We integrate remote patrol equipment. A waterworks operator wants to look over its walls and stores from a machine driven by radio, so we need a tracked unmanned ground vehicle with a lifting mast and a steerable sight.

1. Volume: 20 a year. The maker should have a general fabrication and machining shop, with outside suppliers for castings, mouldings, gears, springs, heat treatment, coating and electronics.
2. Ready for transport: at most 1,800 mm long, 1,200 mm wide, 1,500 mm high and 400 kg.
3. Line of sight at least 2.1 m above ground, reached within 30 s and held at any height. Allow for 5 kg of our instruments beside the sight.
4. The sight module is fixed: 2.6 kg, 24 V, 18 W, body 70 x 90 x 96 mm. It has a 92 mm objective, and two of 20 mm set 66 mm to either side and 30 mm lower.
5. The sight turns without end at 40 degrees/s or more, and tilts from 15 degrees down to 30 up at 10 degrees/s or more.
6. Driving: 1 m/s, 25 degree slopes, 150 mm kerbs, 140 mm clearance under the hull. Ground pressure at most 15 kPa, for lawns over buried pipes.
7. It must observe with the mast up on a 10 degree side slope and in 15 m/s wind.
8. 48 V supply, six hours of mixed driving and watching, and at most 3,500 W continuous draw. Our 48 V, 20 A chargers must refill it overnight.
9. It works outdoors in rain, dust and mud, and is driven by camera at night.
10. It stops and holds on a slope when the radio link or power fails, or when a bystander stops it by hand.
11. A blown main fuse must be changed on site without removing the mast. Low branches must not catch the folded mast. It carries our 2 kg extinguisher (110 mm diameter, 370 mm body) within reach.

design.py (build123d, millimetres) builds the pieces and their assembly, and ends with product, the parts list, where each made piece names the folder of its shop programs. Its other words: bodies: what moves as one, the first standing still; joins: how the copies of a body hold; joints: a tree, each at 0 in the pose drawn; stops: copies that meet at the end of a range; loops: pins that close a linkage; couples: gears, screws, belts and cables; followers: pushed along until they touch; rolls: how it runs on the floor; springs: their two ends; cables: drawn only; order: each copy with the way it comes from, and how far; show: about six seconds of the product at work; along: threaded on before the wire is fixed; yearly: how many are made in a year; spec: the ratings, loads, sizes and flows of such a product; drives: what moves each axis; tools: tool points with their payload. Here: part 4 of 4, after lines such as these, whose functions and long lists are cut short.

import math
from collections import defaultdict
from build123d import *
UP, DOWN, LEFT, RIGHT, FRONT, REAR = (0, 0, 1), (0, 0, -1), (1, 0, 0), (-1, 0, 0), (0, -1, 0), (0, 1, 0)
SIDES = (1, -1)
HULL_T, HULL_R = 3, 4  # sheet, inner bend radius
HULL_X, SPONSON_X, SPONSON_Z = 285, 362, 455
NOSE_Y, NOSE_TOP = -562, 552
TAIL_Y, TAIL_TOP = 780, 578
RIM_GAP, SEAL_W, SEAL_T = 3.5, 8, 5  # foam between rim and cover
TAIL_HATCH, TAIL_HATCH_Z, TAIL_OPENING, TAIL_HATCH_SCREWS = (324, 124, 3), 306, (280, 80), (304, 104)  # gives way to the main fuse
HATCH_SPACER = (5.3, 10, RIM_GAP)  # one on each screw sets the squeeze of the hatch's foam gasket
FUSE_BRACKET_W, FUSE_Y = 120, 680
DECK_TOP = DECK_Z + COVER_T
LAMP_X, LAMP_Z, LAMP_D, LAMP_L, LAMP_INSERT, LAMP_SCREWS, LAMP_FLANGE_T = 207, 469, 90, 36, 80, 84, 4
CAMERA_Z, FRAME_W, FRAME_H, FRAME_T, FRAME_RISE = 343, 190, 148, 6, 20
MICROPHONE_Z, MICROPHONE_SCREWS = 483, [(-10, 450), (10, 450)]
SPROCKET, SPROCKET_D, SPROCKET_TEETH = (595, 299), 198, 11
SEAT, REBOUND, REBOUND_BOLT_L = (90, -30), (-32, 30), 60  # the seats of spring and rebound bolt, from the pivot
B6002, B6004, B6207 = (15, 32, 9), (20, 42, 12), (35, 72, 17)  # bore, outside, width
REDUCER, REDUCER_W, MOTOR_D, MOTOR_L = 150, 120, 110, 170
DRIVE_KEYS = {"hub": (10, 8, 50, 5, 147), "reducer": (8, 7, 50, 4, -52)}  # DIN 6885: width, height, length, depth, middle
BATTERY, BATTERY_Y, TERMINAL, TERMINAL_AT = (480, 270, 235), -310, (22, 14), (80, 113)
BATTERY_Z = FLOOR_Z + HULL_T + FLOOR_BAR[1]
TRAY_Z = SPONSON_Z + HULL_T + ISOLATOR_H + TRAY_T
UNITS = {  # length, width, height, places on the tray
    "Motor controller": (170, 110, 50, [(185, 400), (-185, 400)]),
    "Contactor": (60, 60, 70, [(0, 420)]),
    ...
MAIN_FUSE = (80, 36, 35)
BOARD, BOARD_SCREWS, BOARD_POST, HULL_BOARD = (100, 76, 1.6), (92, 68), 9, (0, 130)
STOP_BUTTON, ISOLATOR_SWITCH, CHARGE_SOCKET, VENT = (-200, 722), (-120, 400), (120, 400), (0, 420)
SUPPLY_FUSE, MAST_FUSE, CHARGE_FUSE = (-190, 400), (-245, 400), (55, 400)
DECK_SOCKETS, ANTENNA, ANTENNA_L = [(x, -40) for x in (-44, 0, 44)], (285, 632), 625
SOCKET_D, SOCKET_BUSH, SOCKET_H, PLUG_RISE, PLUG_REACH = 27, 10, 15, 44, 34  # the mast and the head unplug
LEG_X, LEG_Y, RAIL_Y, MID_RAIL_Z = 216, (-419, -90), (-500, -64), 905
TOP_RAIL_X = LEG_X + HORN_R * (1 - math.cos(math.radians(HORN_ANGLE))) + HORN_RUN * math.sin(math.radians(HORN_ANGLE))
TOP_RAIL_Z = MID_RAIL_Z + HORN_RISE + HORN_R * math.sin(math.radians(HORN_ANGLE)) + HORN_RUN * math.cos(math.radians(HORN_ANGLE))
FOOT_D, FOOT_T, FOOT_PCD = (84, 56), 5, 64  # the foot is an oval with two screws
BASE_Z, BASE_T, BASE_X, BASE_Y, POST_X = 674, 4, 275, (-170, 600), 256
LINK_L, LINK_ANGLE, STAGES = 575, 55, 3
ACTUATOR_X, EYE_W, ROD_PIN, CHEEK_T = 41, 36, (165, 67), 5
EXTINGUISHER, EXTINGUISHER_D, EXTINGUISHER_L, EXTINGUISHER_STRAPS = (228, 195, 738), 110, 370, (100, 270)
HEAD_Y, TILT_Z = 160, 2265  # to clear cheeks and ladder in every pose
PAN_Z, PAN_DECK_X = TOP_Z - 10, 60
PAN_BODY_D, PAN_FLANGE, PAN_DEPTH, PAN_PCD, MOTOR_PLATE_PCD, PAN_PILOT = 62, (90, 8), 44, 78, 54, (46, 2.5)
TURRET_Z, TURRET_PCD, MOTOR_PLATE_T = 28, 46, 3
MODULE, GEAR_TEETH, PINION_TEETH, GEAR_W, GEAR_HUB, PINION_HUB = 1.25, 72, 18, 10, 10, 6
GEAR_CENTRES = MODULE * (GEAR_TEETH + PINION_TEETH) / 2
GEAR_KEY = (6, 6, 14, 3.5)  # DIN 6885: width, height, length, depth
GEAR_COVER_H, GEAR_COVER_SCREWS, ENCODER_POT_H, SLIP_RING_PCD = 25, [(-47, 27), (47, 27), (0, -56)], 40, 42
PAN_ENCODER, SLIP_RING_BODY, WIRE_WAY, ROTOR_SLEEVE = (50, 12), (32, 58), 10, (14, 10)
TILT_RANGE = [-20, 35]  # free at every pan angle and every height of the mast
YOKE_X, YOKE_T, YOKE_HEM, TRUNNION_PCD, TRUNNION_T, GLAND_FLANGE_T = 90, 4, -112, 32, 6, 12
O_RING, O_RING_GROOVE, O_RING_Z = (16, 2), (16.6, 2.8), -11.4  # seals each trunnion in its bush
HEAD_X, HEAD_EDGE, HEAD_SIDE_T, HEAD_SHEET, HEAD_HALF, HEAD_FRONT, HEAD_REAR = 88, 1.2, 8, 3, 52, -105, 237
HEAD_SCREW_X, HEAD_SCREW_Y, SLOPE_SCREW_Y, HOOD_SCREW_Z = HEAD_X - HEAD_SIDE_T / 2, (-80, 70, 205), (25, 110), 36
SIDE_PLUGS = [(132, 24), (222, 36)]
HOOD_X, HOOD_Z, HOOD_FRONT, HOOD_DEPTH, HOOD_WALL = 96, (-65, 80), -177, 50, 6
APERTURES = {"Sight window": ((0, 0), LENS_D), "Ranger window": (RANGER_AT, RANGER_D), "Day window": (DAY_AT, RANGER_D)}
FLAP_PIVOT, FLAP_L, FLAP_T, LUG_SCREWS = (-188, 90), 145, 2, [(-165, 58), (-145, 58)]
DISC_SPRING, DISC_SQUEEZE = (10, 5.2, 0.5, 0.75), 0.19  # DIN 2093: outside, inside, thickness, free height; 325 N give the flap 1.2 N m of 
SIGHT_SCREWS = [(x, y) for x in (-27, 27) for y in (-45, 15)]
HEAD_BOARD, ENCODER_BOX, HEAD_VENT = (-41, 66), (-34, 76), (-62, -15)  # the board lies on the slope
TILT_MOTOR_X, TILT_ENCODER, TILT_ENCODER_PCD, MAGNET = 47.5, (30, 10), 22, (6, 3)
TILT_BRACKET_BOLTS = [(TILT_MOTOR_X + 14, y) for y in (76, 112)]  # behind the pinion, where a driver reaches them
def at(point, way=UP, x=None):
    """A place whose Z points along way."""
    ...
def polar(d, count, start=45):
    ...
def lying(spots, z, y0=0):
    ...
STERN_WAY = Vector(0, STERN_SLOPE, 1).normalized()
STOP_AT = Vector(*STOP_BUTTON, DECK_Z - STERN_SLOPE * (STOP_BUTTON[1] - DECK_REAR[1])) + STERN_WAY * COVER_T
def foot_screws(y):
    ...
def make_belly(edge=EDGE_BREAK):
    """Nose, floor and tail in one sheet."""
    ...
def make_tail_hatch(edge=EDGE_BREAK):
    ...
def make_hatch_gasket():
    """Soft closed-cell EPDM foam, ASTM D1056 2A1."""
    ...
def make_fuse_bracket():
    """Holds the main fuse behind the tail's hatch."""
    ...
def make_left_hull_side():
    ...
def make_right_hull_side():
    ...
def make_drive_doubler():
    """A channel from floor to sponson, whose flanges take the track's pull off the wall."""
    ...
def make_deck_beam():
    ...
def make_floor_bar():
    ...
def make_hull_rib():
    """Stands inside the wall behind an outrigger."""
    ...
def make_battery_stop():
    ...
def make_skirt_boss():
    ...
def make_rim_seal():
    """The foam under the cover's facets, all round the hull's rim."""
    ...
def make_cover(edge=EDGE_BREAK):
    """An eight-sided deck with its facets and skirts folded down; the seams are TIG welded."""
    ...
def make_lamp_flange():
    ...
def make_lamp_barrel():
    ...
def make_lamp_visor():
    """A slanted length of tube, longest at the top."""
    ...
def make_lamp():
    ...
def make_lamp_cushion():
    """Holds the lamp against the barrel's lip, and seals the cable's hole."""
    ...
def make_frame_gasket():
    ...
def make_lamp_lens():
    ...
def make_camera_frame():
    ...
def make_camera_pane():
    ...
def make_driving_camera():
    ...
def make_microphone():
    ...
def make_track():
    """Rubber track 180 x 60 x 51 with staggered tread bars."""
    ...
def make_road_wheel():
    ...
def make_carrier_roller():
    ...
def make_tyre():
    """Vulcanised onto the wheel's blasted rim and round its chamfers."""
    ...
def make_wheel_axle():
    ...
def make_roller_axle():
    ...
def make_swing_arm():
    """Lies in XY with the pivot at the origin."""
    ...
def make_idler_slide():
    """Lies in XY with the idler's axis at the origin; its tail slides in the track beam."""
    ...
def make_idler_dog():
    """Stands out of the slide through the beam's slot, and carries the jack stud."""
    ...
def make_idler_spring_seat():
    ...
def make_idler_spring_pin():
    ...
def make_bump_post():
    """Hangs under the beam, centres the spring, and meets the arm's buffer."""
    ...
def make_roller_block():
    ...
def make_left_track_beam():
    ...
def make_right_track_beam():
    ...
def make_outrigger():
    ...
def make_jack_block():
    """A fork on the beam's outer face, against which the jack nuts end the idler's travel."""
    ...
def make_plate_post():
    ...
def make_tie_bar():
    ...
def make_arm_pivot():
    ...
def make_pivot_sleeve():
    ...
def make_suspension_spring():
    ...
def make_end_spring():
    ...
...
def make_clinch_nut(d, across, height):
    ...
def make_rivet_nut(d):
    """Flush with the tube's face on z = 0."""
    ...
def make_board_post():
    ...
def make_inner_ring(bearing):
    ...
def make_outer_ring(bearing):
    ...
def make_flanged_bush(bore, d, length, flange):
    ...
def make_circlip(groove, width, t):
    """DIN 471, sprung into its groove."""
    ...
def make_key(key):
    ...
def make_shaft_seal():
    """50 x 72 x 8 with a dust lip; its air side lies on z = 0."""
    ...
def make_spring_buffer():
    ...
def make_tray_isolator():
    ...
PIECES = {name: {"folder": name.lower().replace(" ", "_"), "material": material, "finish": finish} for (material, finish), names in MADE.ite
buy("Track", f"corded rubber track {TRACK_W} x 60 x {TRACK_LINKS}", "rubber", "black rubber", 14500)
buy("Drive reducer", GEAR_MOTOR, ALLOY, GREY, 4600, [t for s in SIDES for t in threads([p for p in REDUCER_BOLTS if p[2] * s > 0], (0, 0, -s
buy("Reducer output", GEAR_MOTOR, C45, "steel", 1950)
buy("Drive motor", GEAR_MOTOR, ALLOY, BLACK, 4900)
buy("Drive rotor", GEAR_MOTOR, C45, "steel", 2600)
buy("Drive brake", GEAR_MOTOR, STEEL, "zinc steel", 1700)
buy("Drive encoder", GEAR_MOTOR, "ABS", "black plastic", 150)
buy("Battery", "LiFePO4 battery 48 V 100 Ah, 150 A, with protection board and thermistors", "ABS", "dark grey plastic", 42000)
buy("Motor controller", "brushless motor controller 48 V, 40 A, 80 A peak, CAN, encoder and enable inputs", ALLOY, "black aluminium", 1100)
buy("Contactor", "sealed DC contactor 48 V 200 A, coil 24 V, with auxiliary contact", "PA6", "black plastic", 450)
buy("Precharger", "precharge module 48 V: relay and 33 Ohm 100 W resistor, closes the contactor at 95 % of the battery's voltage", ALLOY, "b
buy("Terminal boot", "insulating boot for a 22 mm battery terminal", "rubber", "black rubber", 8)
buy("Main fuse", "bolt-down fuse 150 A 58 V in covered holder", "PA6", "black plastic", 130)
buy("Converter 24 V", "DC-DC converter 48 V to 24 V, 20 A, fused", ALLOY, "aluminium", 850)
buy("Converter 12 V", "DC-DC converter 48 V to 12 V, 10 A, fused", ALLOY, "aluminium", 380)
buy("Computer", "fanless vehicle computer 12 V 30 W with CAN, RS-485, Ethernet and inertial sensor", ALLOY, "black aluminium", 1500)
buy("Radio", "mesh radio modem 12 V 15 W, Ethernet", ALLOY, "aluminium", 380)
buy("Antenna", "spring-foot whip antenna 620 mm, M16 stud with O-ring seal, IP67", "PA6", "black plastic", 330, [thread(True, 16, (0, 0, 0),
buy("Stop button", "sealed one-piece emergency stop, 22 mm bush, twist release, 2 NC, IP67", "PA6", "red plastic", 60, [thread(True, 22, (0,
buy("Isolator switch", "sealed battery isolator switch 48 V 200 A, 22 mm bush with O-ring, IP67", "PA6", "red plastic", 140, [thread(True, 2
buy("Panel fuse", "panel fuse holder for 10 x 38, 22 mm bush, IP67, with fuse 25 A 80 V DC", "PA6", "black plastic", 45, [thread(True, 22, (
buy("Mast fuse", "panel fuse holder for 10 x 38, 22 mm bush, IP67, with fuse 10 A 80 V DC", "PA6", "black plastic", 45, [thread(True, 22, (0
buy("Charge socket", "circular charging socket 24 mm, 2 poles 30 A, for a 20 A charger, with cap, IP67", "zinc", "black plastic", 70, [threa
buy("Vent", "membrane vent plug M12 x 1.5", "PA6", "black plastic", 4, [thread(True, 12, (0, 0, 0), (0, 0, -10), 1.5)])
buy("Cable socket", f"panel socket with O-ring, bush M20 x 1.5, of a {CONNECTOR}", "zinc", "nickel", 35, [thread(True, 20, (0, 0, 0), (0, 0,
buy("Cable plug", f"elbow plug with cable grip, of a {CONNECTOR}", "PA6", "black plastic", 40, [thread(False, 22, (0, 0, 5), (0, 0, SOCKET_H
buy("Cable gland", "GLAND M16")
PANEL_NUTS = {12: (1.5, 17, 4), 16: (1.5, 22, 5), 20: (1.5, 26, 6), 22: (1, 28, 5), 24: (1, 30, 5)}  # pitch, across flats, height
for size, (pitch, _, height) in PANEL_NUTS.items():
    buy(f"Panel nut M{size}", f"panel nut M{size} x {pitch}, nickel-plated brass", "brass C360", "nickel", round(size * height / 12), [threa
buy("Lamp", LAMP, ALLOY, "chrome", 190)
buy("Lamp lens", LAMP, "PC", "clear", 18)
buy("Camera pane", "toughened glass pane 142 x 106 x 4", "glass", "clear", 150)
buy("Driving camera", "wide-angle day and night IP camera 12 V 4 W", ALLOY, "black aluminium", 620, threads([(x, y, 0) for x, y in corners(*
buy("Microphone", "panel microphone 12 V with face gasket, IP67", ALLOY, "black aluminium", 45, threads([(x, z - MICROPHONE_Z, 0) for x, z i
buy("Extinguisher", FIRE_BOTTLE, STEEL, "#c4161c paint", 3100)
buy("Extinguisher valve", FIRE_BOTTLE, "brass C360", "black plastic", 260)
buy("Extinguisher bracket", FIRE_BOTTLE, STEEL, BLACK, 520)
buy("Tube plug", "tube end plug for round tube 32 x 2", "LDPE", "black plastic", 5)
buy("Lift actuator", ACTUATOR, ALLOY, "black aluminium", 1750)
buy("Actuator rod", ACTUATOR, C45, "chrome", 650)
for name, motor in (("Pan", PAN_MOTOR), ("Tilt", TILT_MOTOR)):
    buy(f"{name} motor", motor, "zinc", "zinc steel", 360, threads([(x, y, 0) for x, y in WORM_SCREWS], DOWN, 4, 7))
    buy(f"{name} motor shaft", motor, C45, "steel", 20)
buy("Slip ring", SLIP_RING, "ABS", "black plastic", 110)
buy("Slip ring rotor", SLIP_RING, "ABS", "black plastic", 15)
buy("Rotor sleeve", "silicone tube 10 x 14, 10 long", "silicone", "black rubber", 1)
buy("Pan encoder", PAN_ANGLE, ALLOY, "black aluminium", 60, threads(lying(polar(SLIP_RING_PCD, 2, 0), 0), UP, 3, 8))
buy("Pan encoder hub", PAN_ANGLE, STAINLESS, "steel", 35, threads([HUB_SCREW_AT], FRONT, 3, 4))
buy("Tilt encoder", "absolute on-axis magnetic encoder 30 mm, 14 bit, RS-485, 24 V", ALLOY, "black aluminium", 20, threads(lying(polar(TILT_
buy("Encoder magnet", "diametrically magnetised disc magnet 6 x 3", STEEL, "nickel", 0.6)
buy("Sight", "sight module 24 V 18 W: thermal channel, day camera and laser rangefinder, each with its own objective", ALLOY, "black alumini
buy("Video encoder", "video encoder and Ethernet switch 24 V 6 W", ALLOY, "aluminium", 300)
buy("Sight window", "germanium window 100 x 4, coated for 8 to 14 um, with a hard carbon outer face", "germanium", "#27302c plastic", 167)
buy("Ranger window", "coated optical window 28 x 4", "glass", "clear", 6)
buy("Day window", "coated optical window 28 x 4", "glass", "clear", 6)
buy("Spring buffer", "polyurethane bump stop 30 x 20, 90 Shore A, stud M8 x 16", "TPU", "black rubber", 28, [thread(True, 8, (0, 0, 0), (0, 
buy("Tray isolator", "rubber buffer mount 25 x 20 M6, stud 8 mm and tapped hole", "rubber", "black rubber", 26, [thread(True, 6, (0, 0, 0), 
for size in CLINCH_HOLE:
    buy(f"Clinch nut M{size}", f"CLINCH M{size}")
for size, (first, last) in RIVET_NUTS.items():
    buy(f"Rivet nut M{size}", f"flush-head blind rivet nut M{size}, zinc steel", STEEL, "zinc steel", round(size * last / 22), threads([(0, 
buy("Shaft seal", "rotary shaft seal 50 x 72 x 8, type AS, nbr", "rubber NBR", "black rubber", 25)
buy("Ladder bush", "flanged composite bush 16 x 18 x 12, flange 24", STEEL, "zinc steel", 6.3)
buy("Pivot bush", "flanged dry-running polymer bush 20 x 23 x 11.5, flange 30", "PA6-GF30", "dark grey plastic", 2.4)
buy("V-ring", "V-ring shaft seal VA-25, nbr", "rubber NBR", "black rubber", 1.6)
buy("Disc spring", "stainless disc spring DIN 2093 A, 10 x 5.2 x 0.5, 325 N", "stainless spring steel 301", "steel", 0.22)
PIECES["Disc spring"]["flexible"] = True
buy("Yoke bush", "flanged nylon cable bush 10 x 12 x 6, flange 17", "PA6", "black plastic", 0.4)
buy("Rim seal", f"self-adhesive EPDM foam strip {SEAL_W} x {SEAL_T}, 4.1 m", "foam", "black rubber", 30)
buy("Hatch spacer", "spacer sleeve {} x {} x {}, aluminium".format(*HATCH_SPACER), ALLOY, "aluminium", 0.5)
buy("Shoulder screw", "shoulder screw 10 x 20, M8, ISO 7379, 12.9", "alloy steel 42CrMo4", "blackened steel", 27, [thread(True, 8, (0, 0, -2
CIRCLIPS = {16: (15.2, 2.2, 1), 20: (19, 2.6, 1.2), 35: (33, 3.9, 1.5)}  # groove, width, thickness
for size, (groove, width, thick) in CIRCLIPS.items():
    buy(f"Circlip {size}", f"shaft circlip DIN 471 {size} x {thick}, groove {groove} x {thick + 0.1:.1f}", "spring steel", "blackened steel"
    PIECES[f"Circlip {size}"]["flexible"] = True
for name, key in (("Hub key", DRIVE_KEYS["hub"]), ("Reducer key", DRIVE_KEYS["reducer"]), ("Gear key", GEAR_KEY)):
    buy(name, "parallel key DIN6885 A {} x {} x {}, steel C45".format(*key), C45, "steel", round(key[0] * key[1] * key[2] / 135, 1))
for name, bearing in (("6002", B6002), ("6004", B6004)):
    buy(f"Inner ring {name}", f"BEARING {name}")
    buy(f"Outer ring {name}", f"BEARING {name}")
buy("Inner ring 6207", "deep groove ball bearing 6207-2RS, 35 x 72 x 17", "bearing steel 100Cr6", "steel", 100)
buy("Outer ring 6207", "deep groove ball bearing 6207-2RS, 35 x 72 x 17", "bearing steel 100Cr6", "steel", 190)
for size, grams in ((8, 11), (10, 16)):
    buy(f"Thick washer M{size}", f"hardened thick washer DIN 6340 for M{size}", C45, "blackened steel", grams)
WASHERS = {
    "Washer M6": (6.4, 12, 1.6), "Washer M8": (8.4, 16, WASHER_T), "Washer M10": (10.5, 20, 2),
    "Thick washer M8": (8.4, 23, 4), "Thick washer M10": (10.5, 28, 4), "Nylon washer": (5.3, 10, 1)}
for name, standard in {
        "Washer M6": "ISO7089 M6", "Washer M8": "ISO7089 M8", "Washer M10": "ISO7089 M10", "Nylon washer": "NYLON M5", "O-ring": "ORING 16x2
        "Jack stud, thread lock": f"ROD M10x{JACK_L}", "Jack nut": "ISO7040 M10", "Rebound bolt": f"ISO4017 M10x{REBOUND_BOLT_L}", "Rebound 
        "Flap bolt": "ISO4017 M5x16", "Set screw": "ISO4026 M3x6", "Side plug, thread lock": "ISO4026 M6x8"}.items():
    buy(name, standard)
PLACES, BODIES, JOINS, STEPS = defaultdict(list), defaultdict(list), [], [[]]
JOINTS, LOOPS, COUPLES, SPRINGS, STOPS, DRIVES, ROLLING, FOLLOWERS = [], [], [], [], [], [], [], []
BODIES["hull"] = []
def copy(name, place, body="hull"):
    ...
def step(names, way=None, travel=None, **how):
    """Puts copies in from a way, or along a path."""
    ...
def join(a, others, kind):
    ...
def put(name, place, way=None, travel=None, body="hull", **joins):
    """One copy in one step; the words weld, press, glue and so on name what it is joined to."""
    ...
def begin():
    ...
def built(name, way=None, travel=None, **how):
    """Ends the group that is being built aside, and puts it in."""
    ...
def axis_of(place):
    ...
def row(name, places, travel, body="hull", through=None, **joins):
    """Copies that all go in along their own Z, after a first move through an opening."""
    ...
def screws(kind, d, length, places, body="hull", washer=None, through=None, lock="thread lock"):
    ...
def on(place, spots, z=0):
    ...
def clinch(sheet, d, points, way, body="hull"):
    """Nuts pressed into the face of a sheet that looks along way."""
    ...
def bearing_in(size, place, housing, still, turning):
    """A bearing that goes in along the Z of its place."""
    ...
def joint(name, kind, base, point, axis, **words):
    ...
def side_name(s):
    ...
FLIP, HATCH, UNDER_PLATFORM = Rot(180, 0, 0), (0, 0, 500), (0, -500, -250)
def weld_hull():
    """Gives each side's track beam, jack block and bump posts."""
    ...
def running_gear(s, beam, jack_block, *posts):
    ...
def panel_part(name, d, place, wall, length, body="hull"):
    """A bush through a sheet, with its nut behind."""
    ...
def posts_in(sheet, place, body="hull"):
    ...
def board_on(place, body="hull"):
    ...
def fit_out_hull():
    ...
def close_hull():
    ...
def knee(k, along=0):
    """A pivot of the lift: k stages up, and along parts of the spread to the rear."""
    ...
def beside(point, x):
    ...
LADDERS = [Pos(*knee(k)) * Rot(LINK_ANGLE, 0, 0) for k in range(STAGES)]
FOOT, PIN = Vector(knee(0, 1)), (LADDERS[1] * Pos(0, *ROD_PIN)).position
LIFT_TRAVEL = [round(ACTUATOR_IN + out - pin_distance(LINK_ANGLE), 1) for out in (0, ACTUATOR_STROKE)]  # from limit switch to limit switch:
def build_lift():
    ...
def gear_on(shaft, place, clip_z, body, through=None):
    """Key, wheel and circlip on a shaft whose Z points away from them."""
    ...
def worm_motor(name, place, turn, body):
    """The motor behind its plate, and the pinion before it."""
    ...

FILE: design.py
def build_pan():
    deck = Pos(0, HEAD_Y, PAN_Z)
    begin()
    housing = put("Pan housing", deck, body="platform")
    upper = bearing_in("6004", deck * Pos(Z=PAN_FLANGE[1] - B6004[2]), housing, "platform", "pan")
    bearing_in("6004", deck * Pos(Z=B6004[2] - PAN_DEPTH) * FLIP, housing, "platform", "pan")
    built("pan housing", UP, 70)
    screws("Cap", 5, 16, on(deck, polar(PAN_PCD, 4), PAN_FLANGE[1]), "platform")
    shaft = put("Pan shaft", deck, UP, 100, "pan", press=upper)
    begin()
    plate = put("Pan motor plate", deck * Pos(Z=PAN_PLATE_Z), body="platform")
    clinch(plate, 4, lying(GEAR_COVER_SCREWS, PAN_Z - PAN_DEPTH, HEAD_Y), UP, "platform")
    motor, pinion = worm_motor("Pan", deck * at((0, GEAR_CENTRES, -PAN_DEPTH), DOWN), 0, "platform")
    built("pan motor", path=[[0, 0, -90], [0, -500, 0]])
    screws("Button", 4, 10, on(deck * FLIP, polar(MOTOR_PLATE_PCD, 4), -PAN_PLATE_Z), "platform")
    gear = gear_on(shaft, deck, PAN_CLIP_Z, "pan", UNDER_PLATFORM)
    sensor = deck * Pos(Z=PAN_ENCODER_Z)
    step([copy("Pan encoder", sensor, "platform"), copy("Pan encoder hub", sensor, "pan")], path=[[0, 0, -50], list(UNDER_PLATFORM)])
    put("Set screw", sensor * at((0, 16, HUB_SCREW_AT[2]), REAR), REAR, 10, "pan")
    sleeve = put("Rotor sleeve", deck * Pos(Z=PAN_SHAFT_END), DOWN, 15, "pan", press=shaft)
    step([copy("Gear cover", deck * Pos(Z=PAN_PLATE_Z), "platform")], path=[[0, 0, -70], list(UNDER_PLATFORM)])
    screws("Cap", 4, 30, [place * FLIP for place in on(deck, GEAR_COVER_SCREWS, PAN_PLATE_Z - GEAR_COVER_H)], "platform", through=UNDER_PLATFORM)
    floor = deck * Pos(Z=PAN_PLATE_Z - ENCODER_POT_H)
    rotor = copy("Slip ring rotor", floor, "pan")
    step([copy("Slip ring", floor, "platform"), rotor], DOWN, 25)
    join(rotor, sleeve, "press")
    screws("Cap", 3, 12, [place * FLIP for place in on(floor, polar(SLIP_RING_PCD, 2, 0), -3)], "platform", lock="nylon patch")  # the slip ring's ABS flange bears no liquid lock
    put("Cable socket", deck * Pos(Z=TURRET_Z), UP, 15, "pan")
    yoke = put("Yoke", (0, HEAD_Y, TILT_Z), UP, 40, "pan")
    put("Yoke bush", at((-YOKE_X - YOKE_T, HEAD_Y, TILT_Z + YOKE_BUSH_Z), RIGHT), RIGHT, 12, "pan", glue=yoke)
    screws("Cap", 6, 12, on(deck, polar(TURRET_PCD, 4), TURRET_Z + YOKE_T), "pan")
    joint("pan", "hinge", "platform", deck.position, UP)
    COUPLES.append({"follows": "pan pinion", "drive": "pan", "ratio": GEAR_TEETH / PINION_TEETH, "between": [pinion, gear]})
    DRIVES.append({"joint": "pan", "by": list(motor), "rated": 6.8, "peak": 14, "speed": 45, "brake": True})


HEAD_BOARD_AT = Pos(0, HEAD_Y, TILT_Z) * SLOPE * Pos(*HEAD_BOARD) * Rot(Z=90)
VIDEO_ENCODER_AT = Pos(0, HEAD_Y, TILT_Z) * Pos(*ENCODER_BOX, -HEAD_HALF) * Rot(Z=90)

def build_head():
    head = Pos(0, HEAD_Y, TILT_Z)
    for s in SIDES:
        out = (s, 0, 0)
        begin()
        wall = put("Head side", head * at((s * HEAD_SCREW_X, 0, 0), LEFT), body="tilt")
        put("Pivot bush", head * at((s * HEAD_X, 0, 0), out), out, 20, "tilt", press=wall)
        row("Side plug, thread lock", [head * beside((0, *spot), s * HEAD_X) for spot in SIDE_PLUGS], 12, "tilt")
        built(f"{side_name(s)} head side", UP, 120)
        flange = head * at((s * TRUNNION_X, 0, 0), out)
        begin()
        pin = put("Gear trunnion" if s > 0 else "Cable trunnion", flange, body="pan")
        put("O-ring", flange * Pos(Z=O_RING_Z), (-s, 0, 0), 35, "pan")
        if s > 0:
            put("Encoder magnet", flange * Pos(Z=TILT_END_Z), RIGHT, 10, "pan", glue=pin)
        built(f"{side_name(s)} trunnion", out, 50)
        screws("Button", 4, 10 if s > 0 else 16, on(flange, polar(TRUNNION_PCD, 4), TRUNNION_T if s > 0 else GLAND_FLANGE_T), "pan")
        if s > 0:
            gear = gear_on(pin, flange, TILT_CLIP_Z, "pan")
        else:
            put("Cable gland", flange * Pos(Z=GLAND_FLANGE_T), out, 15, "pan")
    under = lambda spots: [place * FLIP for place in on(head, spots, HEAD_BOTTOM)]
    begin()
    floor = put("Head floor", head, body="tilt")
    clinch(floor, 4, lying(TILT_BRACKET_BOLTS, TILT_Z + HEAD_BOTTOM, HEAD_Y), DOWN, "tilt")
    posts_in(floor, HEAD_BOARD_AT, "tilt")
    board_on(HEAD_BOARD_AT, "tilt")
    panel_part("Vent", 12, under([HEAD_VENT])[0], HEAD_SHEET, 13, "tilt")
    put("Sight", head, UP, 20, "tilt")
    screws("Button", 4, 10, under(SIGHT_SCREWS), "tilt")
    put("Video encoder", VIDEO_ENCODER_AT, UP, 120, "tilt")
    screws("Button", 5, 12, under(ENCODER_BOX_FEET), "tilt")
    row("Lock nut", on(head, ENCODER_BOX_FEET, 3 - HEAD_HALF), 12, "tilt")
    built("sight", path=[[0, 0, -35], [0, 420, 0]])
    screws("Button", 4, 10, under(FLOOR_BOLTS), "tilt")
    screws("Button", 4, 10, [place * FLIP for place in on(head * SLOPE, SLOPE_BOLTS, -HEAD_SHEET)], "tilt")
    step([copy("Cable plug", at((0, HEAD_Y, PAN_Z + TURRET_Z), UP, RIGHT), "pan")], path=[[0, 0, 12], [0, -200, 0]])
    begin()
    put("Tilt motor bracket", head, body="tilt")
    motor, pinion = worm_motor("Tilt", head * at((TILT_MOTOR_X, GEAR_CENTRES, 0), LEFT, FRONT), 180 / PINION_TEETH, "tilt")
    sensor = head * at((TILT_MOTOR_X, 0, 0), LEFT)
    put("Tilt encoder", sensor, RIGHT, 20, "tilt")
    screws("Button", 3, 8, on(sensor, polar(TILT_ENCODER_PCD, 2, 0), MOTOR_PLATE_T), "tilt")
    built("tilt motor", path=[[0, 4, 0], [0, 0, 120]])
    screws("Button", 4, 8, on(head, TILT_BRACKET_BOLTS, MOTOR_PLATE_T - HEAD_HALF), "tilt")
    put("Head lid", head, UP, 120, "tilt")
    screws("Button", 4, 10, on(head, HEAD_BOLTS, HEAD_HALF + HEAD_SHEET), "tilt")

    face = head * at((0, HEAD_FRONT, 0), FRONT)
    begin()
    hood = put("Hood", face, body="tilt")
    for name, (spot, _) in APERTURES.items():
        put(name, face * Pos(*spot, 8), REAR, 20, "tilt", glue=hood)
    built("hood", FRONT, 30)
    screws("Cap", 4, 30, on(face, HOOD_BOLTS, HOOD_L - HOOD_DEPTH), "tilt")
    pivot = head * Pos(0, *FLAP_PIVOT)
    for s in SIDES:
        put("Flap lug", head * at((s * (HOOD_X + 1.5) - 1.5, 0, 0), LEFT), (s, 0, 0), 20, "tilt")
        screws("Button", 4, 8, [head * beside((0, *spot), s * (HOOD_X + 3)) for spot in LUG_SCREWS], "tilt")
    flap = put("Flap", pivot, UP, 30, "flap")
    for s in SIDES:
        out, spot = (s, 0, 0), lambda x: pivot * beside((0, 0, 0), s * x)
        washer = put("Nylon washer", spot(FLAP_X), UP, 20, "tilt")
        fitted = DISC_SPRING[3] - DISC_SQUEEZE
        for turn in (FLIP, Pos()):
            put("Disc spring", spot(HOOD_X + 3 + fitted) * turn, out, 10, "tilt")
        put("Flap bolt", spot(HOOD_X + 3 + 2 * fitted), out, 20, "tilt")
        put("Lock nut", spot(FLAP_X - FLAP_T) * FLIP, (-s, 0, 0), 15, "tilt")
    joint("tilt", "hinge", "pan", head.position, RIGHT, range=TILT_RANGE)
    joint("flap", "hinge", "tilt", pivot.position, LEFT, range=[-183, 90], holds_by=[washer, flap])
    STOPS.append({"joint": "flap", "at": 90, "between": [flap, hood]})
    COUPLES.append({"follows": "tilt pinion", "drive": "tilt", "ratio": -GEAR_TEETH / PINION_TEETH, "between": [pinion, gear]})
    DRIVES.append({"joint": "tilt", "by": list(motor), "rated": 13, "peak": 26, "speed": 15, "brake": True})


def fit_guard():
    begin()
    mid = put("Mid rail", (0, 0, MID_RAIL_Z))
    horns = []
    for y, floor, name in zip(LEG_Y, (DECK_TOP, BASE_Z), ("Front guard post", "Rear guard post")):
        for s in SIDES:
            post = put(name, (s * LEG_X, y, floor + FOOT_T), DOWN, 30, weld=mid)
            put("Guard foot", (s * LEG_X, y, floor), DOWN, 20, weld=post)
            horns.append(put("Guard horn", Pos(s * LEG_X, y, MID_RAIL_Z) * Rot(Z=90 - 90 * s), UP, 30, weld=mid))
    top = put("Top rail", (0, 0, TOP_RAIL_Z), FRONT, 500, weld=horns)
    for tube, x, z in ((mid, LEG_X, MID_RAIL_Z), (top, TOP_RAIL_X, TOP_RAIL_Z)):
        row("Tube plug", [at((s * x, RAIL_Y[1], z), REAR) for s in SIDES], 20, press=tube)
    built("guard", path=[[0, 0, 60], [0, -600, 0]])
    for y, floor in zip(LEG_Y, (DECK_TOP, BASE_Z)):
        screws("Cap", 6, 16, on(Pos(Z=floor + FOOT_T), foot_screws(y)), washer="Washer M6")

    cradle = at(EXTINGUISHER, REAR, RIGHT)
    step([copy("Extinguisher bracket", cradle), copy("Extinguisher", cradle), copy("Extinguisher valve", cradle * Pos(Z=EXTINGUISHER_L))], UP, 150)
    screws("Button", 6, 12, on(Pos(Z=BASE_Z + 3), EXTINGUISHER_BOLTS))


for hand, frame_parts in weld_hull().items():
    running_gear(hand, *frame_parts)
fit_out_hull()
close_hull()
build_lift()
build_pan()
build_head()
fit_guard()


# ---------------------------------------------------------------- harness

CABLES = []


def lead(d, first, last, *way, finish="black rubber", body="hull"):
    """A cable that starts along first and ends along last; a name among its points changes the body that carries them."""
    points, bodies = [], []
    for item in way:
        if isinstance(item, str):
            body = item
        else:
            points.append(Vector(item))
            bodies.append(body)
    runs = [(b - a).normalized() for a, b in zip(points, points[1:])]
    headings = [Vector(first), *[u + v for u, v in zip(runs, runs[1:])], Vector(last)]
    CABLES.append({"d": d, "finish": finish, "through": [[b, [round(v, 1) for v in p], [round(v, 2) for v in h.normalized()]] for b, p, h in zip(bodies, points, headings)]})


def socket(name, s, k=0):
    """The mouth of a unit's left or right socket."""
    length, width, _, places = UNITS[name]
    return Vector(places[k][0] + s * length / 4, places[k][1] - width / 2 - 8, TRAY_Z + 14)


def plug(x, y):
    """Above a connector of the hull's axis board."""
    return Vector(HULL_BOARD[0] + x, HULL_BOARD[1] + y, TRAY_Z + BOARD_POST + BOARD[2] + 10)


def wire_hull():
    red, post = "red rubber", lambda s: (s * TERMINAL_AT[0], BATTERY_Y + TERMINAL_AT[1], BATTERY_Z + BATTERY[2] + TERMINAL[1])
    tail = lambda spot, depth, x=0: (spot[0] + x, TAIL_Y - depth, spot[1])
    fuse = lambda s: (s * MAIN_FUSE[0] / 4, FUSE_Y + 14, TAIL_HATCH_Z + MAIN_FUSE[1] / 2 + 8)
    lead(9, UP, DOWN, post(1), (72, -150, 450), (66, 85, 446), (40, 480, 440), (22, 660, 405), fuse(1), finish=red)
    lead(9, UP, REAR, fuse(-1), (-34, 672, 392), (-80, 650, 412), (-120, 688, 404), tail(ISOLATOR_SWITCH, 45, -5), finish=red)
    for s in SIDES:  # across the contactor's poles, with the wires of its coil
        lead(4, FRONT, REAR, socket("Precharger", s), (s * 52, 262, 512), (s * 66, 310, 535), (s * 40, 355, 512), socket("Contactor", s) + (0, 0, -4), finish=red)
    lead(3, FRONT, REAR, socket("Contactor", -1) + (0, 0, 5), (-10, 350, 540), (60, 230, 575), (110, 90, 550), (150, 70, 512), socket("Computer", -1) + (0, 0, 5))  # the auxiliary contact
    lead(9, FRONT, REAR, tail(ISOLATOR_SWITCH, 45, 5), (-100, 630, 425), (-62, 505, 560), (-58, 385, 560), (-32, 340, 528), socket("Contactor", -1), finish=red)
    for start, end in ((tail(CHARGE_SOCKET, 30, -5), tail(CHARGE_FUSE, 45, 4)), (tail(CHARGE_FUSE, 45, -4), tail(ISOLATOR_SWITCH, 45, -5)), (tail(ISOLATOR_SWITCH, 45, 5), tail(SUPPLY_FUSE, 45, 4))):
        lead(5, FRONT, REAR, start, (Vector(start) + Vector(end)) / 2 + (0, -42, 0), end, finish=red)
    lead(5, FRONT, DOWN, tail(CHARGE_SOCKET, 30, 5), (110, 600, 420), (60, 110, 440), (-40, -150, 465), Vector(post(-1)) + (8, 0, 0))
    for k, s in enumerate(SIDES):
        x, feed = s * (HULL_X - HULL_T - REDUCER_W / 2), socket("Motor controller", -s, k)
        motor_end, z = SPROCKET[0] - MOTOR_START - MOTOR_L, SPROCKET[1]
        lead(9, FRONT, REAR, socket("Contactor", 1), (15 + s * 22, 342, 530 + 12 * k), (s * 80, 300, 550), (s * 125, 285, 520), feed + (0, 0, 4), finish=red)
        lead(9, UP, REAR, post(-1), (-70 + s * 14, -150, 452 - 10 * k), (-70 + s * 14, 85, 452 - 10 * k), (s * 160, 260, 440), (s * 158, 294, 490), feed - (0, 0, 4))
        lead(12, FRONT, REAR, socket("Motor controller", s, k), (s * 228, 288, 478), (x, 300, 410), (x, motor_end + 20, z + MOTOR_D / 2 + 11))
        lead(5, FRONT, REAR, socket("Motor controller", s, k) + (s * 6, 0, 0), (s * 248, 296, 475), (s * 240, 225, 360), (x, motor_end - BRAKE_L - ENCODER_L, z))
        lead(5, UP, DOWN, plug(s * 3 - 20, 31), (s * 30, 195, 525), (s * 45, 240, 480), (s * 120, 290, 410), (x - s * 25, motor_end - BRAKE_L / 2, z + 42))
        lead(5, FRONT, REAR, socket("Computer", -1), (140 - 8 * k, 75, 520), (92 - 8 * k, 140, 560), (s * 110, 250, 570), (s * 205, 290, 525), socket("Motor controller", s, k) - (s * 6, 0, 0))
        lead(3, UP, REAR, plug(36, 31), (36 + s * 20, 200, 560), (s * 130, 260, 560), (s * 215, 300, 520), socket("Motor controller", s, k) + (0, 0, 5))  # enable, from the stop button
        lead(5, UP, FRONT, plug(s * 3 - 1, 31), (s * 30, 110, 550), (s * 120, -110, 545), (s * LAMP_X, -450, 480), (s * LAMP_X, NOSE_Y - RIM_GAP, LAMP_Z))
    lead(5, FRONT, REAR, tail(SUPPLY_FUSE, 45, -4), (-203, 680, 430), (-250, 540, 535), (-305, 440, 550), (-318, 200, 540), (-295, 112, 515), socket("Converter 24 V", -1), finish=red)
    lead(5, UP, REAR, post(-1), (-105, -165, 485), (-140, -100, 530), (-145, 70, 530), (-220, 110, 520), socket("Converter 24 V", -1) + (5, 0, 0))
    lead(6, FRONT, REAR, socket("Converter 24 V", -1) + (-4, 0, 0), (-290, 108, 515), (-305, 10, 520), (-275, -28, 505), socket("Converter 12 V", -1))
    lead(7, FRONT, DOWN, socket("Converter 24 V", 1), (-140, 105, 515), (-75, 120, 540), plug(-42, 0))
    lead(6, FRONT, REAR, socket("Converter 12 V", 1), (-150, -30, 505), (60, 20, 510), (220, 58, 505), socket("Computer", 1))
    lead(6, FRONT, REAR, socket("Computer", 1) + (4, 0, 0), (300, 55, 510), (310, -60, 525), (278, -96, 512), socket("Radio", 1))
    lead(6, FRONT, UP, socket("Radio", -1), (160, -95, 520), (150, -40, 560), (280, 450, 565), (285, 590, 565), (*ANTENNA, DECK_TOP - 16))
    lead(5, FRONT, DOWN, socket("Computer", -1) + (-4, 0, 0), (130, 70, 515), (70, 105, 535), plug(43, 0))
    lead(6, FRONT, DOWN, socket("Computer", -1) + (4, 0, 0), (110, 20, 530), (40, -130, 520), (10, -380, 460), (0, -470, CAMERA_Z + 90), (0, NOSE_Y + HULL_T + 55, CAMERA_Z + 39))
    lead(4, FRONT, FRONT, socket("Computer", -1) + (0, 0, 4), (100, 20, 540), (20, -130, 535), (0, NOSE_Y + HULL_T + 20, MICROPHONE_Z))
    lead(5, UP, STERN_WAY, plug(34, 31), (10, 220, 560), (-150, 480, 565), (-195, 660, 535), STOP_AT - STERN_WAY * 40)
    lead(4, UP, REAR, plug(18, 31), (18, 195, 535), (20, 245, 510), socket("Precharger", 1) + (-4, 0, 4))
    lead(5, FRONT, REAR, socket("Converter 24 V", 1) + (4, 0, 0), (-150, 115, 520), (-110, 160, 560), (-130, 480, 572), (-232, 650, 460), tail(MAST_FUSE, 45, 4), finish=red)


def wire_mast():
    on_ladder = lambda k, y, z: (LADDERS[k] * Pos(0, y, z)).position
    top, head, deck = Vector(knee(STAGES)), Vector(0, HEAD_Y, TILT_Z), Vector(0, HEAD_Y, PAN_Z)
    inside = lambda spot: [(spot[0], spot[1] + 40, 565), (*spot, DECK_TOP - SOCKET_BUSH)]
    outside = lambda spot: (spot[0], spot[1] + PLUG_REACH, DECK_TOP + PLUG_RISE)
    for s, spot in zip(SIDES, DECK_SOCKETS[::-2]):
        motor = at(FOOT + Vector(s * ACTUATOR_X, 0, 0), PIN - FOOT, LEFT)
        lead(7, UP, UP, plug(s * 26, -31), *inside(spot))
        lead(7, REAR, -axis_of(motor), outside(spot), (spot[0], 60, 681), (spot[0], 130, 681), (s * 70, 250, 685), (s * 92, 370, 730), (s * 95, 400, 850),
             f"{side_name(s)} actuator", (motor * Pos(s * 28, 52, 190)).position, (motor * Pos(0, 38, 133)).position)
    middle = DECK_SOCKETS[1]  # supply, data and stop line meet in this socket
    lead(5, FRONT, UP, (MAST_FUSE[0] - 4, TAIL_Y - 45, MAST_FUSE[1]), (-255, 650, 465), (-150, 490, 582), (-50, 150, 582), *inside(middle), finish="red rubber")
    lead(5, FRONT, UP, socket("Computer", -1) + (0, 0, -4), (120, 62, 520), (30, 45, 535), *inside(middle))
    lead(3, UP, UP, plug(30, 31), (20, 110, 550), *inside(middle))

    # Both free loops hang behind the knees, clear of the arms; each is 70 or more longer than its span at the top of the stroke.
    ring = lambda s: deck + (s * SLIP_RING_BODY[0] / 2, 0, PAN_PLATE_Z - ENCODER_POT_H - 32)
    lead(8, REAR, RIGHT, outside(middle), (0, 35, 700), (0, 15, 790),
         "lower ladder", on_ladder(0, 140, 70), on_ladder(0, 290, 25), on_ladder(0, 305, 25), on_ladder(0, 430, 25), on_ladder(0, LINK_L - 14, 25),
         on_ladder(0, LINK_L + 70, 20), on_ladder(0, LINK_L + 170, -40), on_ladder(0, LINK_L + 300, 0),
         "middle ladder", Vector(knee(2, 1)) + (-15, 90, -60), Vector(knee(2, 1)) + (0, 34, 10),
         "platform", top + (10, 500, -385), top + (35, 660, -250), top + (80, 680, -120), top + (122, 625, -55), top + (133, 560, -48), top + (133, 530, -48), top + (133, 400, -48), top + (133, 200, -48), top + (133, 50, -64), top + (133, 30, -66),
         top + (100, -40, -92), top + (55, -30, -92), top + (44, 25, -91), top + (46, 58, -108), ring(1))
    lead(5, RIGHT, UP, ring(-1), deck + (-40, 4, -106), deck + (-52, 14, -76), deck + (-84, 44, -64), deck + (-97, GEAR_CENTRES, 2.5 - PAN_DEPTH), body="platform")
    lead(4, RIGHT, FRONT, ring(-1) + (0, 0, 6), deck + (-34, 22, -106), deck + (-14, 48, -88), deck + (0, PAN_ENCODER[0] / 2, PAN_ENCODER_Z + 5), body="platform")
    lead(8, UP, UP, deck + (0, 0, PAN_SHAFT_END + ROTOR_SLEEVE[1]), deck + (0, 0, TURRET_Z - SOCKET_BUSH), body="pan")

    board = lambda x, y, up=0: (HEAD_BOARD_AT * Pos(x, y, BOARD_POST + BOARD[2] + 10 + up)).position
    off_board, gland = axis_of(HEAD_BOARD_AT), -TRUNNION_X - GLAND_FLANGE_T - 25
    lead(8, RIGHT, -off_board, deck + (-PLUG_REACH, 0, TURRET_Z + PLUG_RISE), head + (-80, 0, YOKE_BUSH_Z), head + (-105, 0, YOKE_BUSH_Z), head + (-150, 0, -80), head + (-170, 0, -42), head + (gland - 22, 0, -7), head + (gland, 0, 0),
         head + (-105, 0, 0), head + (-82, 0, 0), "tilt", head + (-54, 18, 8), head + (-58, 55, 26), head + (-46, 98, 20), board(-42, 0), body="pan")
    lead(4, off_board, FRONT, board(26, -31), board(24, -45, 16), head + (22, 182, 18), head + (TILT_MOTOR_X - 16.5, GEAR_CENTRES + 102, 0), body="tilt")
    for x, y in ((-26, -31), (-8, -31), (32, 31), (43, 0)):  # the pan motor, its feedback, the stop line and the RS-485 line branch off the head's cable
        lead(3, off_board, -off_board, board(-42, 0), board((x - 42) / 2, y / 2, 16), board(x, y), body="tilt")
    lead(3, off_board, DOWN, board(-42, -18), head + (-5, 105, 22), head + (30, 48, 36), head + (TILT_MOTOR_X - 5, 8, 34), head + (TILT_MOTOR_X - 5, 0, TILT_ENCODER[0] / 2), body="tilt")
    lead(4, off_board, FRONT, board(-42, 0), head + (-30, 95, 20), head + (-20, 30, 24), body="tilt")
    lead(4, REAR, RIGHT, head + (4, 30, 0), head + (8, 46, -14), head + (7, 60, -32), (VIDEO_ENCODER_AT * Pos(-ENCODER_BOX_SIZE[0] / 4, -ENCODER_BOX_SIZE[1] / 2 - 8, 14)).position, body="tilt")


wire_hull()
wire_mast()


def copies(name, piece):
    return [place * piece for place in PLACES[name]]


if __name__ == "__main__":
    assembly = Compound(children=[
        *copies("Belly", make_belly()),  # Belly
        *copies("Fuse bracket", make_fuse_bracket()),  # Fuse bracket
        *copies("Tail hatch", make_tail_hatch()),  # Tail hatch
        *copies("Hatch gasket", make_hatch_gasket()),  # Hatch gasket
        *copies("Hatch spacer", make_washer(*HATCH_SPACER)),  # Hatch spacer
        *copies("Left hull side", make_left_hull_side()),  # Left hull side
        *copies("Right hull side", make_right_hull_side()),  # Right hull side
        *copies("Floor bar", make_floor_bar()),  # Floor bar
        *copies("Battery stop", make_battery_stop()),  # Battery stop
        *copies("Deck beam", make_deck_beam()),  # Deck beam
        *copies("Hull rib", make_hull_rib()),  # Hull rib
        *copies("Drive doubler", make_drive_doubler()),  # Drive doubler
        *copies("Skirt boss", make_skirt_boss()),  # Skirt boss
        *copies("Outrigger", make_outrigger()),  # Outrigger
        *copies("Left track beam", make_left_track_beam()),  # Left track beam
        *copies("Plate post", make_plate_post()),  # Plate post
        *copies("Jack block", make_jack_block()),  # Jack block
        *copies("Bump post", make_bump_post()),  # Bump post
        *copies("Idler spring pin", make_idler_spring_pin()),  # Idler spring pin
        *copies("Right track beam", make_right_track_beam()),  # Right track beam
        *copies("Arm pivot", make_arm_pivot()),  # Arm pivot
        *copies("Tie bar", make_tie_bar()),  # Tie bar
        *copies("Drive housing", make_drive_housing()),  # Drive housing
        *copies("Drive shaft", make_drive_shaft()),  # Drive shaft
        *copies("Sprocket hub", make_sprocket_hub()),  # Sprocket hub
        *copies("Sprocket drum", make_sprocket_drum()),  # Sprocket drum
        *copies("Sprocket", make_sprocket()),  # Sprocket
        *copies("Shaft end cap", make_shaft_end_cap()),  # Shaft end cap
        *copies("Swing arm", make_swing_arm()),  # Swing arm
        *copies("Wheel axle", make_wheel_axle()),  # Wheel axle
        *copies("Road wheel", make_road_wheel()),  # Road wheel
        *copies("Tyre", make_tyre()),  # Tyre
        *copies("Suspension spring", make_suspension_spring()),  # Suspension spring
        *copies("Idler slide", make_idler_slide()),  # Idler slide
        *copies("End spring", make_end_spring()),  # End spring
        *copies("Idler spring", make_idler_spring()),  # Idler spring
        *copies("Idler spring seat", make_idler_spring_seat()),  # Idler spring seat
        *copies("Idler dog", make_idler_dog()),  # Idler dog
        *copies("Roller block", make_roller_block()),  # Roller block
        *copies("Roller axle", make_roller_axle()),  # Roller axle
        *copies("Carrier roller", make_carrier_roller()),  # Carrier roller
        *copies("Pivot sleeve", make_pivot_sleeve()),  # Pivot sleeve
        *copies("Side plate", make_side_plate()),  # Side plate
        *copies("Lamp flange", make_lamp_flange()),  # Lamp flange
        *copies("Lamp barrel", make_lamp_barrel()),  # Lamp barrel
        *copies("Lamp visor", make_lamp_visor()),  # Lamp visor
        *copies("Lamp cushion", make_lamp_cushion()),  # Lamp cushion
        *copies("Camera frame", make_camera_frame()),  # Camera frame
        *copies("Frame gasket", make_frame_gasket()),  # Frame gasket
        *copies("Battery pad", make_battery_pad()),  # Battery pad
        *copies("Battery strap", make_battery_strap()),  # Battery strap
        *copies("Electronics tray", make_electronics_tray()),  # Electronics tray
        *copies("Axis board", make_axis_board()),  # Axis board
        *copies("Cover", make_cover()),  # Cover
        *copies("Lift base", make_lift_base()),  # Lift base
        *copies("Roller channel", make_roller_channel()),  # Roller channel
        *copies("Base cross tube", make_base_cross_tube()),  # Base cross tube
        *copies("Lower ladder", make_lower_ladder()),  # Lower ladder
        *copies("Cross shaft", make_cross_shaft()),  # Cross shaft
        *copies("Outer arm", make_outer_arm()),  # Outer arm
        *copies("Middle ladder", make_middle_ladder()),  # Middle ladder
        *copies("Outer cheek", make_outer_cheek()),  # Outer cheek
        *copies("Inner cheek", make_inner_cheek()),  # Inner cheek
        *copies("Rung bar", make_rung_bar()),  # Rung bar
        *copies("Rung tube", make_rung_tube()),  # Rung tube
        *copies("Stub shaft", make_stub_shaft()),  # Stub shaft
        *copies("Upper ladder", make_upper_ladder()),  # Upper ladder
        *copies("Rod pin", make_rod_pin()),  # Rod pin
        *copies("Eye spacer", make_eye_spacer()),  # Eye spacer
        *copies("Pivot block", make_pivot_block()),  # Pivot block
        *copies("Shaft collar", make_shaft_collar()),  # Shaft collar
        *copies("Base roller", make_base_roller()),  # Base roller
        *copies("Base post", make_base_post()),  # Base post
        *copies("Platform", make_platform()),  # Platform
        *copies("Platform cross tube", make_platform_cross_tube()),  # Platform cross tube
        *copies("Pan deck", make_pan_deck()),  # Pan deck
        *copies("Slot plate", make_slot_plate()),  # Slot plate
        *copies("Platform tie", make_platform_tie()),  # Platform tie
        *copies("Platform bush", make_platform_bush()),  # Platform bush
        *copies("Top roller", make_top_roller()),  # Top roller
        *copies("Pan housing", make_pan_housing()),  # Pan housing
        *copies("Pan shaft", make_pan_shaft()),  # Pan shaft
        *copies("Pan motor plate", make_pan_motor_plate()),  # Pan motor plate
        *copies("Pinion", make_pinion()),  # Pinion
        *copies("Gear", make_gear()),  # Gear
        *copies("Gear cover", make_gear_cover()),  # Gear cover
        *copies("Yoke", make_yoke()),  # Yoke
        *copies("Head side", make_head_side()),  # Head side
        *copies("Gear trunnion", make_gear_trunnion()),  # Gear trunnion
        *copies("Cable trunnion", make_cable_trunnion()),  # Cable trunnion
        *copies("Head floor", make_head_floor()),  # Head floor
        *copies("Tilt motor bracket", make_tilt_motor_bracket()),  # Tilt motor bracket
        *copies("Head lid", make_head_lid()),  # Head lid
        *copies("Hood", make_hood()),  # Hood
        *copies("Flap lug", make_flap_lug()),  # Flap lug
        *copies("Flap", make_flap()),  # Flap
        *copies("Mid rail", make_mid_rail()),  # Mid rail
        *copies("Front guard post", make_front_guard_post()),  # Front guard post
        *copies("Guard foot", make_guard_foot()),  # Guard foot
        *copies("Guard horn", make_guard_horn()),  # Guard horn
        *copies("Rear guard post", make_rear_guard_post()),  # Rear guard post
        *copies("Top rail", make_top_rail()),  # Top rail
        *copies("Clinch nut M6", make_clinch_nut(6, 11, 4)),  # Clinch nut M6
        *copies("Clinch nut M5", make_clinch_nut(5, 8.7, 2)),  # Clinch nut M5
        *copies("Rivet nut M6", make_rivet_nut(6)),  # Rivet nut M6
        *copies("Rivet nut M10", make_rivet_nut(10)),  # Rivet nut M10
        *copies("Rivet nut M8", make_rivet_nut(8)),  # Rivet nut M8
        *copies("Washer M10", make_washer(*WASHERS["Washer M10"])),  # Washer M10
        *copies("Outer ring 6207", make_outer_ring(B6207)),  # Outer ring 6207
        *copies("Inner ring 6207", make_inner_ring(B6207)),  # Inner ring 6207
        *copies("Circlip 35", make_circlip(*CIRCLIPS[35])),  # Circlip 35
        *copies("Shaft seal", make_shaft_seal()),  # Shaft seal
        *copies("Hub key", make_key(DRIVE_KEYS["hub"])),  # Hub key
        *copies("Reducer key", make_key(DRIVE_KEYS["reducer"])),  # Reducer key
        *copies("Drive reducer", make_drive_reducer()),  # Drive reducer
        *copies("Reducer output", make_reducer_output()),  # Reducer output
        *copies("Drive motor", make_drive_motor()),  # Drive motor
        *copies("Drive rotor", make_drive_rotor()),  # Drive rotor
        *copies("Drive brake", make_drive_brake()),  # Drive brake
        *copies("Drive encoder", make_drive_encoder()),  # Drive encoder
        *copies("Spring buffer", make_spring_buffer()),  # Spring buffer
        *copies("Pivot bush", make_flanged_bush(20, 23, 11.5, 30)),  # Pivot bush
        *copies("Outer ring 6004", make_outer_ring(B6004)),  # Outer ring 6004
        *copies("Inner ring 6004", make_inner_ring(B6004)),  # Inner ring 6004
        *copies("Thick washer M10", make_washer(*WASHERS["Thick washer M10"])),  # Thick washer M10
        *copies("V-ring", make_v_ring()),  # V-ring
        *copies("Rebound nut", hexagon_nut(10, *LOCK_NUTS[10][:2])),  # Rebound nut
        *copies("Rebound bolt", make_hexagon_bolt(10, REBOUND_BOLT_L)),  # Rebound bolt
        *copies("Jack stud, thread lock", make_jack_stud()),  # Jack stud, thread lock
        *copies("Jack nut", make_lock_nut(10)),  # Jack nut
        *copies("Outer ring 6002", make_outer_ring(B6002)),  # Outer ring 6002
        *copies("Inner ring 6002", make_inner_ring(B6002)),  # Inner ring 6002
        *copies("Thick washer M8", make_washer(*WASHERS["Thick washer M8"])),  # Thick washer M8
        *copies("Track", make_track()),  # Track
        *copies("Lamp", make_lamp()),  # Lamp
        *copies("Lamp lens", make_lamp_lens()),  # Lamp lens
        *copies("Driving camera", make_driving_camera()),  # Driving camera
        *copies("Microphone", make_microphone()),  # Microphone
        *copies("Camera pane", make_camera_pane()),  # Camera pane
        *copies("Isolator switch", make_isolator_switch()),  # Isolator switch
        *copies("Panel nut M22", hexagon_nut(22, *PANEL_NUTS[22][1:])),  # Panel nut M22
        *copies("Panel fuse", make_panel_fuse()),  # Panel fuse
        *copies("Mast fuse", make_panel_fuse()),  # Mast fuse
        *copies("Charge socket", make_charge_socket()),  # Charge socket
        *copies("Panel nut M24", hexagon_nut(24, *PANEL_NUTS[24][1:])),  # Panel nut M24
        *copies("Vent", make_vent()),  # Vent
        *copies("Panel nut M12", hexagon_nut(12, *PANEL_NUTS[12][1:])),  # Panel nut M12
        *copies("Battery", make_battery()),  # Battery
        *copies("Terminal boot", make_terminal_boot()),  # Terminal boot
        *copies("Washer M6", make_washer(*WASHERS["Washer M6"])),  # Washer M6
        *copies("Tray isolator", make_tray_isolator()),  # Tray isolator
        *copies("Board post", make_board_post()),  # Board post
        *copies("Motor controller", make_motor_controller()),  # Motor controller
        *copies("Contactor", make_contactor()),  # Contactor
        *copies("Main fuse", make_main_fuse()),  # Main fuse
        *copies("Precharger", make_precharger()),  # Precharger
        *copies("Converter 24 V", make_converter_24_v()),  # Converter 24 V
        *copies("Converter 12 V", make_converter_12_v()),  # Converter 12 V
        *copies("Computer", make_computer()),  # Computer
        *copies("Radio", make_radio()),  # Radio
        *copies("Rim seal", make_rim_seal()),  # Rim seal
        *copies("Stop button", make_stop_button()),  # Stop button
        *copies("Cable gland", make_cable_gland()),  # Cable gland
        *copies("Cable socket", make_cable_socket()),  # Cable socket
        *copies("Cable plug", make_cable_plug()),  # Cable plug
        *copies("Panel nut M20", hexagon_nut(20, *PANEL_NUTS[20][1:])),  # Panel nut M20
        *copies("Antenna", make_antenna()),  # Antenna
        *copies("Panel nut M16", hexagon_nut(16, *PANEL_NUTS[16][1:])),  # Panel nut M16
        *copies("Ladder bush", make_flanged_bush(16, 18, 12, 24)),  # Ladder bush
        *copies("Lift actuator", make_lift_actuator()),  # Lift actuator
        *copies("Actuator rod", make_actuator_rod()),  # Actuator rod
        *copies("Circlip 16", make_circlip(*CIRCLIPS[16])),  # Circlip 16
        *copies("Washer M8", make_washer(*WASHERS["Washer M8"])),  # Washer M8

        *copies("Shoulder screw", make_shoulder_screw()),  # Shoulder screw
        *copies("Clinch nut M4", make_clinch_nut(4, 7.9, 2)),  # Clinch nut M4
        *copies("Pan motor", make_worm_gear_motor()),  # Pan motor
        *copies("Pan motor shaft", make_worm_motor_shaft()),  # Pan motor shaft
        *copies("Set screw", make_set_screw(3, 6)),  # Set screw
        *copies("Gear key", make_key(GEAR_KEY)),  # Gear key
        *copies("Circlip 20", make_circlip(*CIRCLIPS[20])),  # Circlip 20
        *copies("Slip ring rotor", make_slip_ring_rotor()),  # Slip ring rotor
        *copies("Slip ring", make_slip_ring()),  # Slip ring
        *copies("Rotor sleeve", make_rotor_sleeve()),  # Rotor sleeve
        *copies("Pan encoder", make_pan_encoder()),  # Pan encoder
        *copies("Pan encoder hub", make_pan_encoder_hub()),  # Pan encoder hub
        *copies("Yoke bush", make_flanged_bush(10, 12, 6, 17)),  # Yoke bush
        *copies("O-ring", make_o_ring()),  # O-ring
        *copies("Side plug, thread lock", make_set_screw(6, 8)),  # Side plug, thread lock
        *copies("Sight", make_sight()),  # Sight
        *copies("Tilt motor", make_worm_gear_motor()),  # Tilt motor
        *copies("Tilt motor shaft", make_worm_motor_shaft()),  # Tilt motor shaft
        *copies("Video encoder", make_video_encoder()),  # Video encoder
        *copies("Tilt encoder", make_tilt_encoder()),  # Tilt encoder
        *copies("Encoder magnet", make_encoder_magnet()),  # Encoder magnet
        *copies("Lock nut", make_lock_nut(5)),  # Lock nut
        *copies("Sight window", make_sight_window()),  # Sight window
        *copies("Ranger window", make_ranger_window()),  # Ranger window
        *copies("Day window", make_day_window()),  # Day window
        *copies("Disc spring", make_disc_spring()),  # Disc spring
        *copies("Nylon washer", make_washer(*WASHERS["Nylon washer"])),  # Nylon washer
        *copies("Flap bolt", make_hexagon_bolt(5, 16)),  # Flap bolt
        *copies("Tube plug", make_tube_plug()),  # Tube plug
        *copies("Extinguisher bracket", make_extinguisher_bracket()),  # Extinguisher bracket
        *copies("Extinguisher", make_extinguisher()),  # Extinguisher
        *copies("Extinguisher valve", make_extinguisher_valve()),  # Extinguisher valve
        *copies("Button screw M3x8, thread lock", make_button_screw(3, 8)),  # Button screw M3x8, thread lock
        *copies("Button screw M4x8, thread lock", make_button_screw(4, 8)),  # Button screw M4x8, thread lock
        *copies("Button screw M4x10, thread lock", make_button_screw(4, 10)),  # Button screw M4x10, thread lock
        *copies("Button screw M4x16, thread lock", make_button_screw(4, 16)),  # Button screw M4x16, thread lock
        *copies("Button screw M5x10, thread lock", make_button_screw(5, 10)),  # Button screw M5x10, thread lock
        *copies("Button screw M5x12, thread lock", make_button_screw(5, 12)),  # Button screw M5x12, thread lock
        *copies("Button screw M6x12, thread lock", make_button_screw(6, 12)),  # Button screw M6x12, thread lock
        *copies("Button screw M6x16, thread lock", make_button_screw(6, 16)),  # Button screw M6x16, thread lock
        *copies("Button screw M8x16, thread lock", make_button_screw(8, 16)),  # Button screw M8x16, thread lock
        *copies("Button screw M10x20, thread lock", make_button_screw(10, 20)),  # Button screw M10x20, thread lock
        *copies("Button screw M10x60, thread lock", make_button_screw(10, 60)),  # Button screw M10x60, thread lock
        *copies("Button screw M10x80, thread lock", make_button_screw(10, 80)),  # Button screw M10x80, thread lock
        *copies("Cap screw M3x6, thread lock", make_cap_screw(3, 6)),  # Cap screw M3x6, thread lock
        *copies("Cap screw M3x12, nylon patch", make_cap_screw(3, 12)),  # Cap screw M3x12, nylon patch
        *copies("Cap screw M4x30, thread lock", make_cap_screw(4, 30)),  # Cap screw M4x30, thread lock
        *copies("Cap screw M5x8, thread lock", make_cap_screw(5, 8)),  # Cap screw M5x8, thread lock
        *copies("Cap screw M5x16, thread lock", make_cap_screw(5, 16)),  # Cap screw M5x16, thread lock
        *copies("Cap screw M6x12, thread lock", make_cap_screw(6, 12)),  # Cap screw M6x12, thread lock
        *copies("Cap screw M6x16, thread lock", make_cap_screw(6, 16)),  # Cap screw M6x16, thread lock
        *copies("Cap screw M8x16, thread lock", make_cap_screw(8, 16)),  # Cap screw M8x16, thread lock
        *copies("Cap screw M8x20, thread lock", make_cap_screw(8, 20)),  # Cap screw M8x20, thread lock
        *copies("Cap screw M8x30, thread lock", make_cap_screw(8, 30)),  # Cap screw M8x30, thread lock
        *copies("Cap screw M10x20, thread lock", make_cap_screw(10, 20)),  # Cap screw M10x20, thread lock
        *copies("Cap screw M10x40, thread lock", make_cap_screw(10, 40)),  # Cap screw M10x40, thread lock
        *copies("Cap screw M10x80, thread lock", make_cap_screw(10, 80)),  # Cap screw M10x80, thread lock
        *copies("Cap screw M12x30, thread lock", make_cap_screw(12, 30)),  # Cap screw M12x30, thread lock
    ])

product = {
    "name": "Tracked observation robot with scissor mast",
    "yearly": 20,
    "pieces": PIECES,
    "bodies": dict(BODIES),
    "joins": JOINS,  # the cover's welded seams, and the liquid gasket between bolted faces of hull and head, are not drawn
    "joints": JOINTS,
    "loops": LOOPS,
    "couples": COUPLES,
    "springs": SPRINGS,
    "stops": STOPS,
    "followers": FOLLOWERS,
    "drives": DRIVES,
    "tools": [{"on": "Sight-1", "at": [0, HEAD_Y - 15, TILT_Z], "payload_kg": 5}],
    # 48 V: battery (150 A, with its protection board), main fuse behind the tail's hatch, isolator, contactor; then two motor controllers (80 A peak each, 25 mm2).
    # The precharger fills the controllers through 33 Ohm (1.6 A) before it closes the contactor; the computer reads the auxiliary contact, and won't start on a welded one.
    # Two 25 A panel fuses at the tail: one between the charging socket and the isolator's battery side, one between its load side and the two converters.
    # 24 V, 20 A: the hull's axis board (two lift actuators, 1.8 A working and 3 A at full load; brakes 1 A; lamps 1 A; precharger and contactor coil) and the head.
    # The head (4.3 A rated, 7.7 A with both axes at their peak) has a 10 A panel fuse at the tail, and plugs in at the deck and on the pan shaft.
    # The slip ring's 10 A ways: 2 supply, 2 back to the pan motor. Its 2 A ways: 4 Ethernet, 2 RS-485, 1 stop, 4 for that motor's Hall encoder, 3 spare.
    # Its leads pass the shaft with their contacts crimped on, and then snap into the socket.
    # 12 V, 10 A: computer and radio, and from the computer the driving camera and the microphone.
    # Track motors and their encoders hang on the motor controllers, which the computer commands by CAN.
    # Both axis boards hang on its RS-485 line, and so do the absolute encoders on the pan shaft (off the mast's cable) and the tilt trunnion (off the head's board).
    # The head's axis board drives the tilt and pan motors, with their Hall encoders for speed and the absolute ones for position; its three switched outputs are spare.
    # Each board sets its bridges' current limit (3.5 A at most) and reads both currents: the mast comes down on 0.5 A, and a rise or a difference of 0.2 A sends both actuators back up.
    # The stop button's first contact feeds the contactor's coil and the brakes' release; its second enables both motor controllers and the bridges of both boards.
    # Signal and 24 V cables have several cores; their ties, and their plugs inside hull and head, are not drawn
    "cables": CABLES,
    "rolls": {"along": list(FRONT), "wheels": ROLLING, "driven_by": "left wheel 2"},  # these wheels run on the tracks, which the sprockets drive
    "order": STEPS[0],
    "show": [
        {"move": {"lift": LIFT_TRAVEL[0]}, "seconds": 1},
        {"move": {"left track": 360, "right track": 360}, "seconds": 1.2},
        {"move": {"lift": LIFT_TRAVEL[1]}, "seconds": 1.2},
        {"light": True, "seconds": 0.3},
        {"move": {"tilt": TILT_RANGE[1]}, "seconds": 0.6},
        {"move": {"pan": 90}, "seconds": 0.8},
        {"move": {"pan": -90, "tilt": TILT_RANGE[0]}, "seconds": 1.3},
        {"move": {"pan": 0, "tilt": 0, "lift": 0}, "seconds": 0.8},
    ],
    "spec": {"grams": 300000, "volts": 48, "watts": 3500, "run_hours": 6},
}
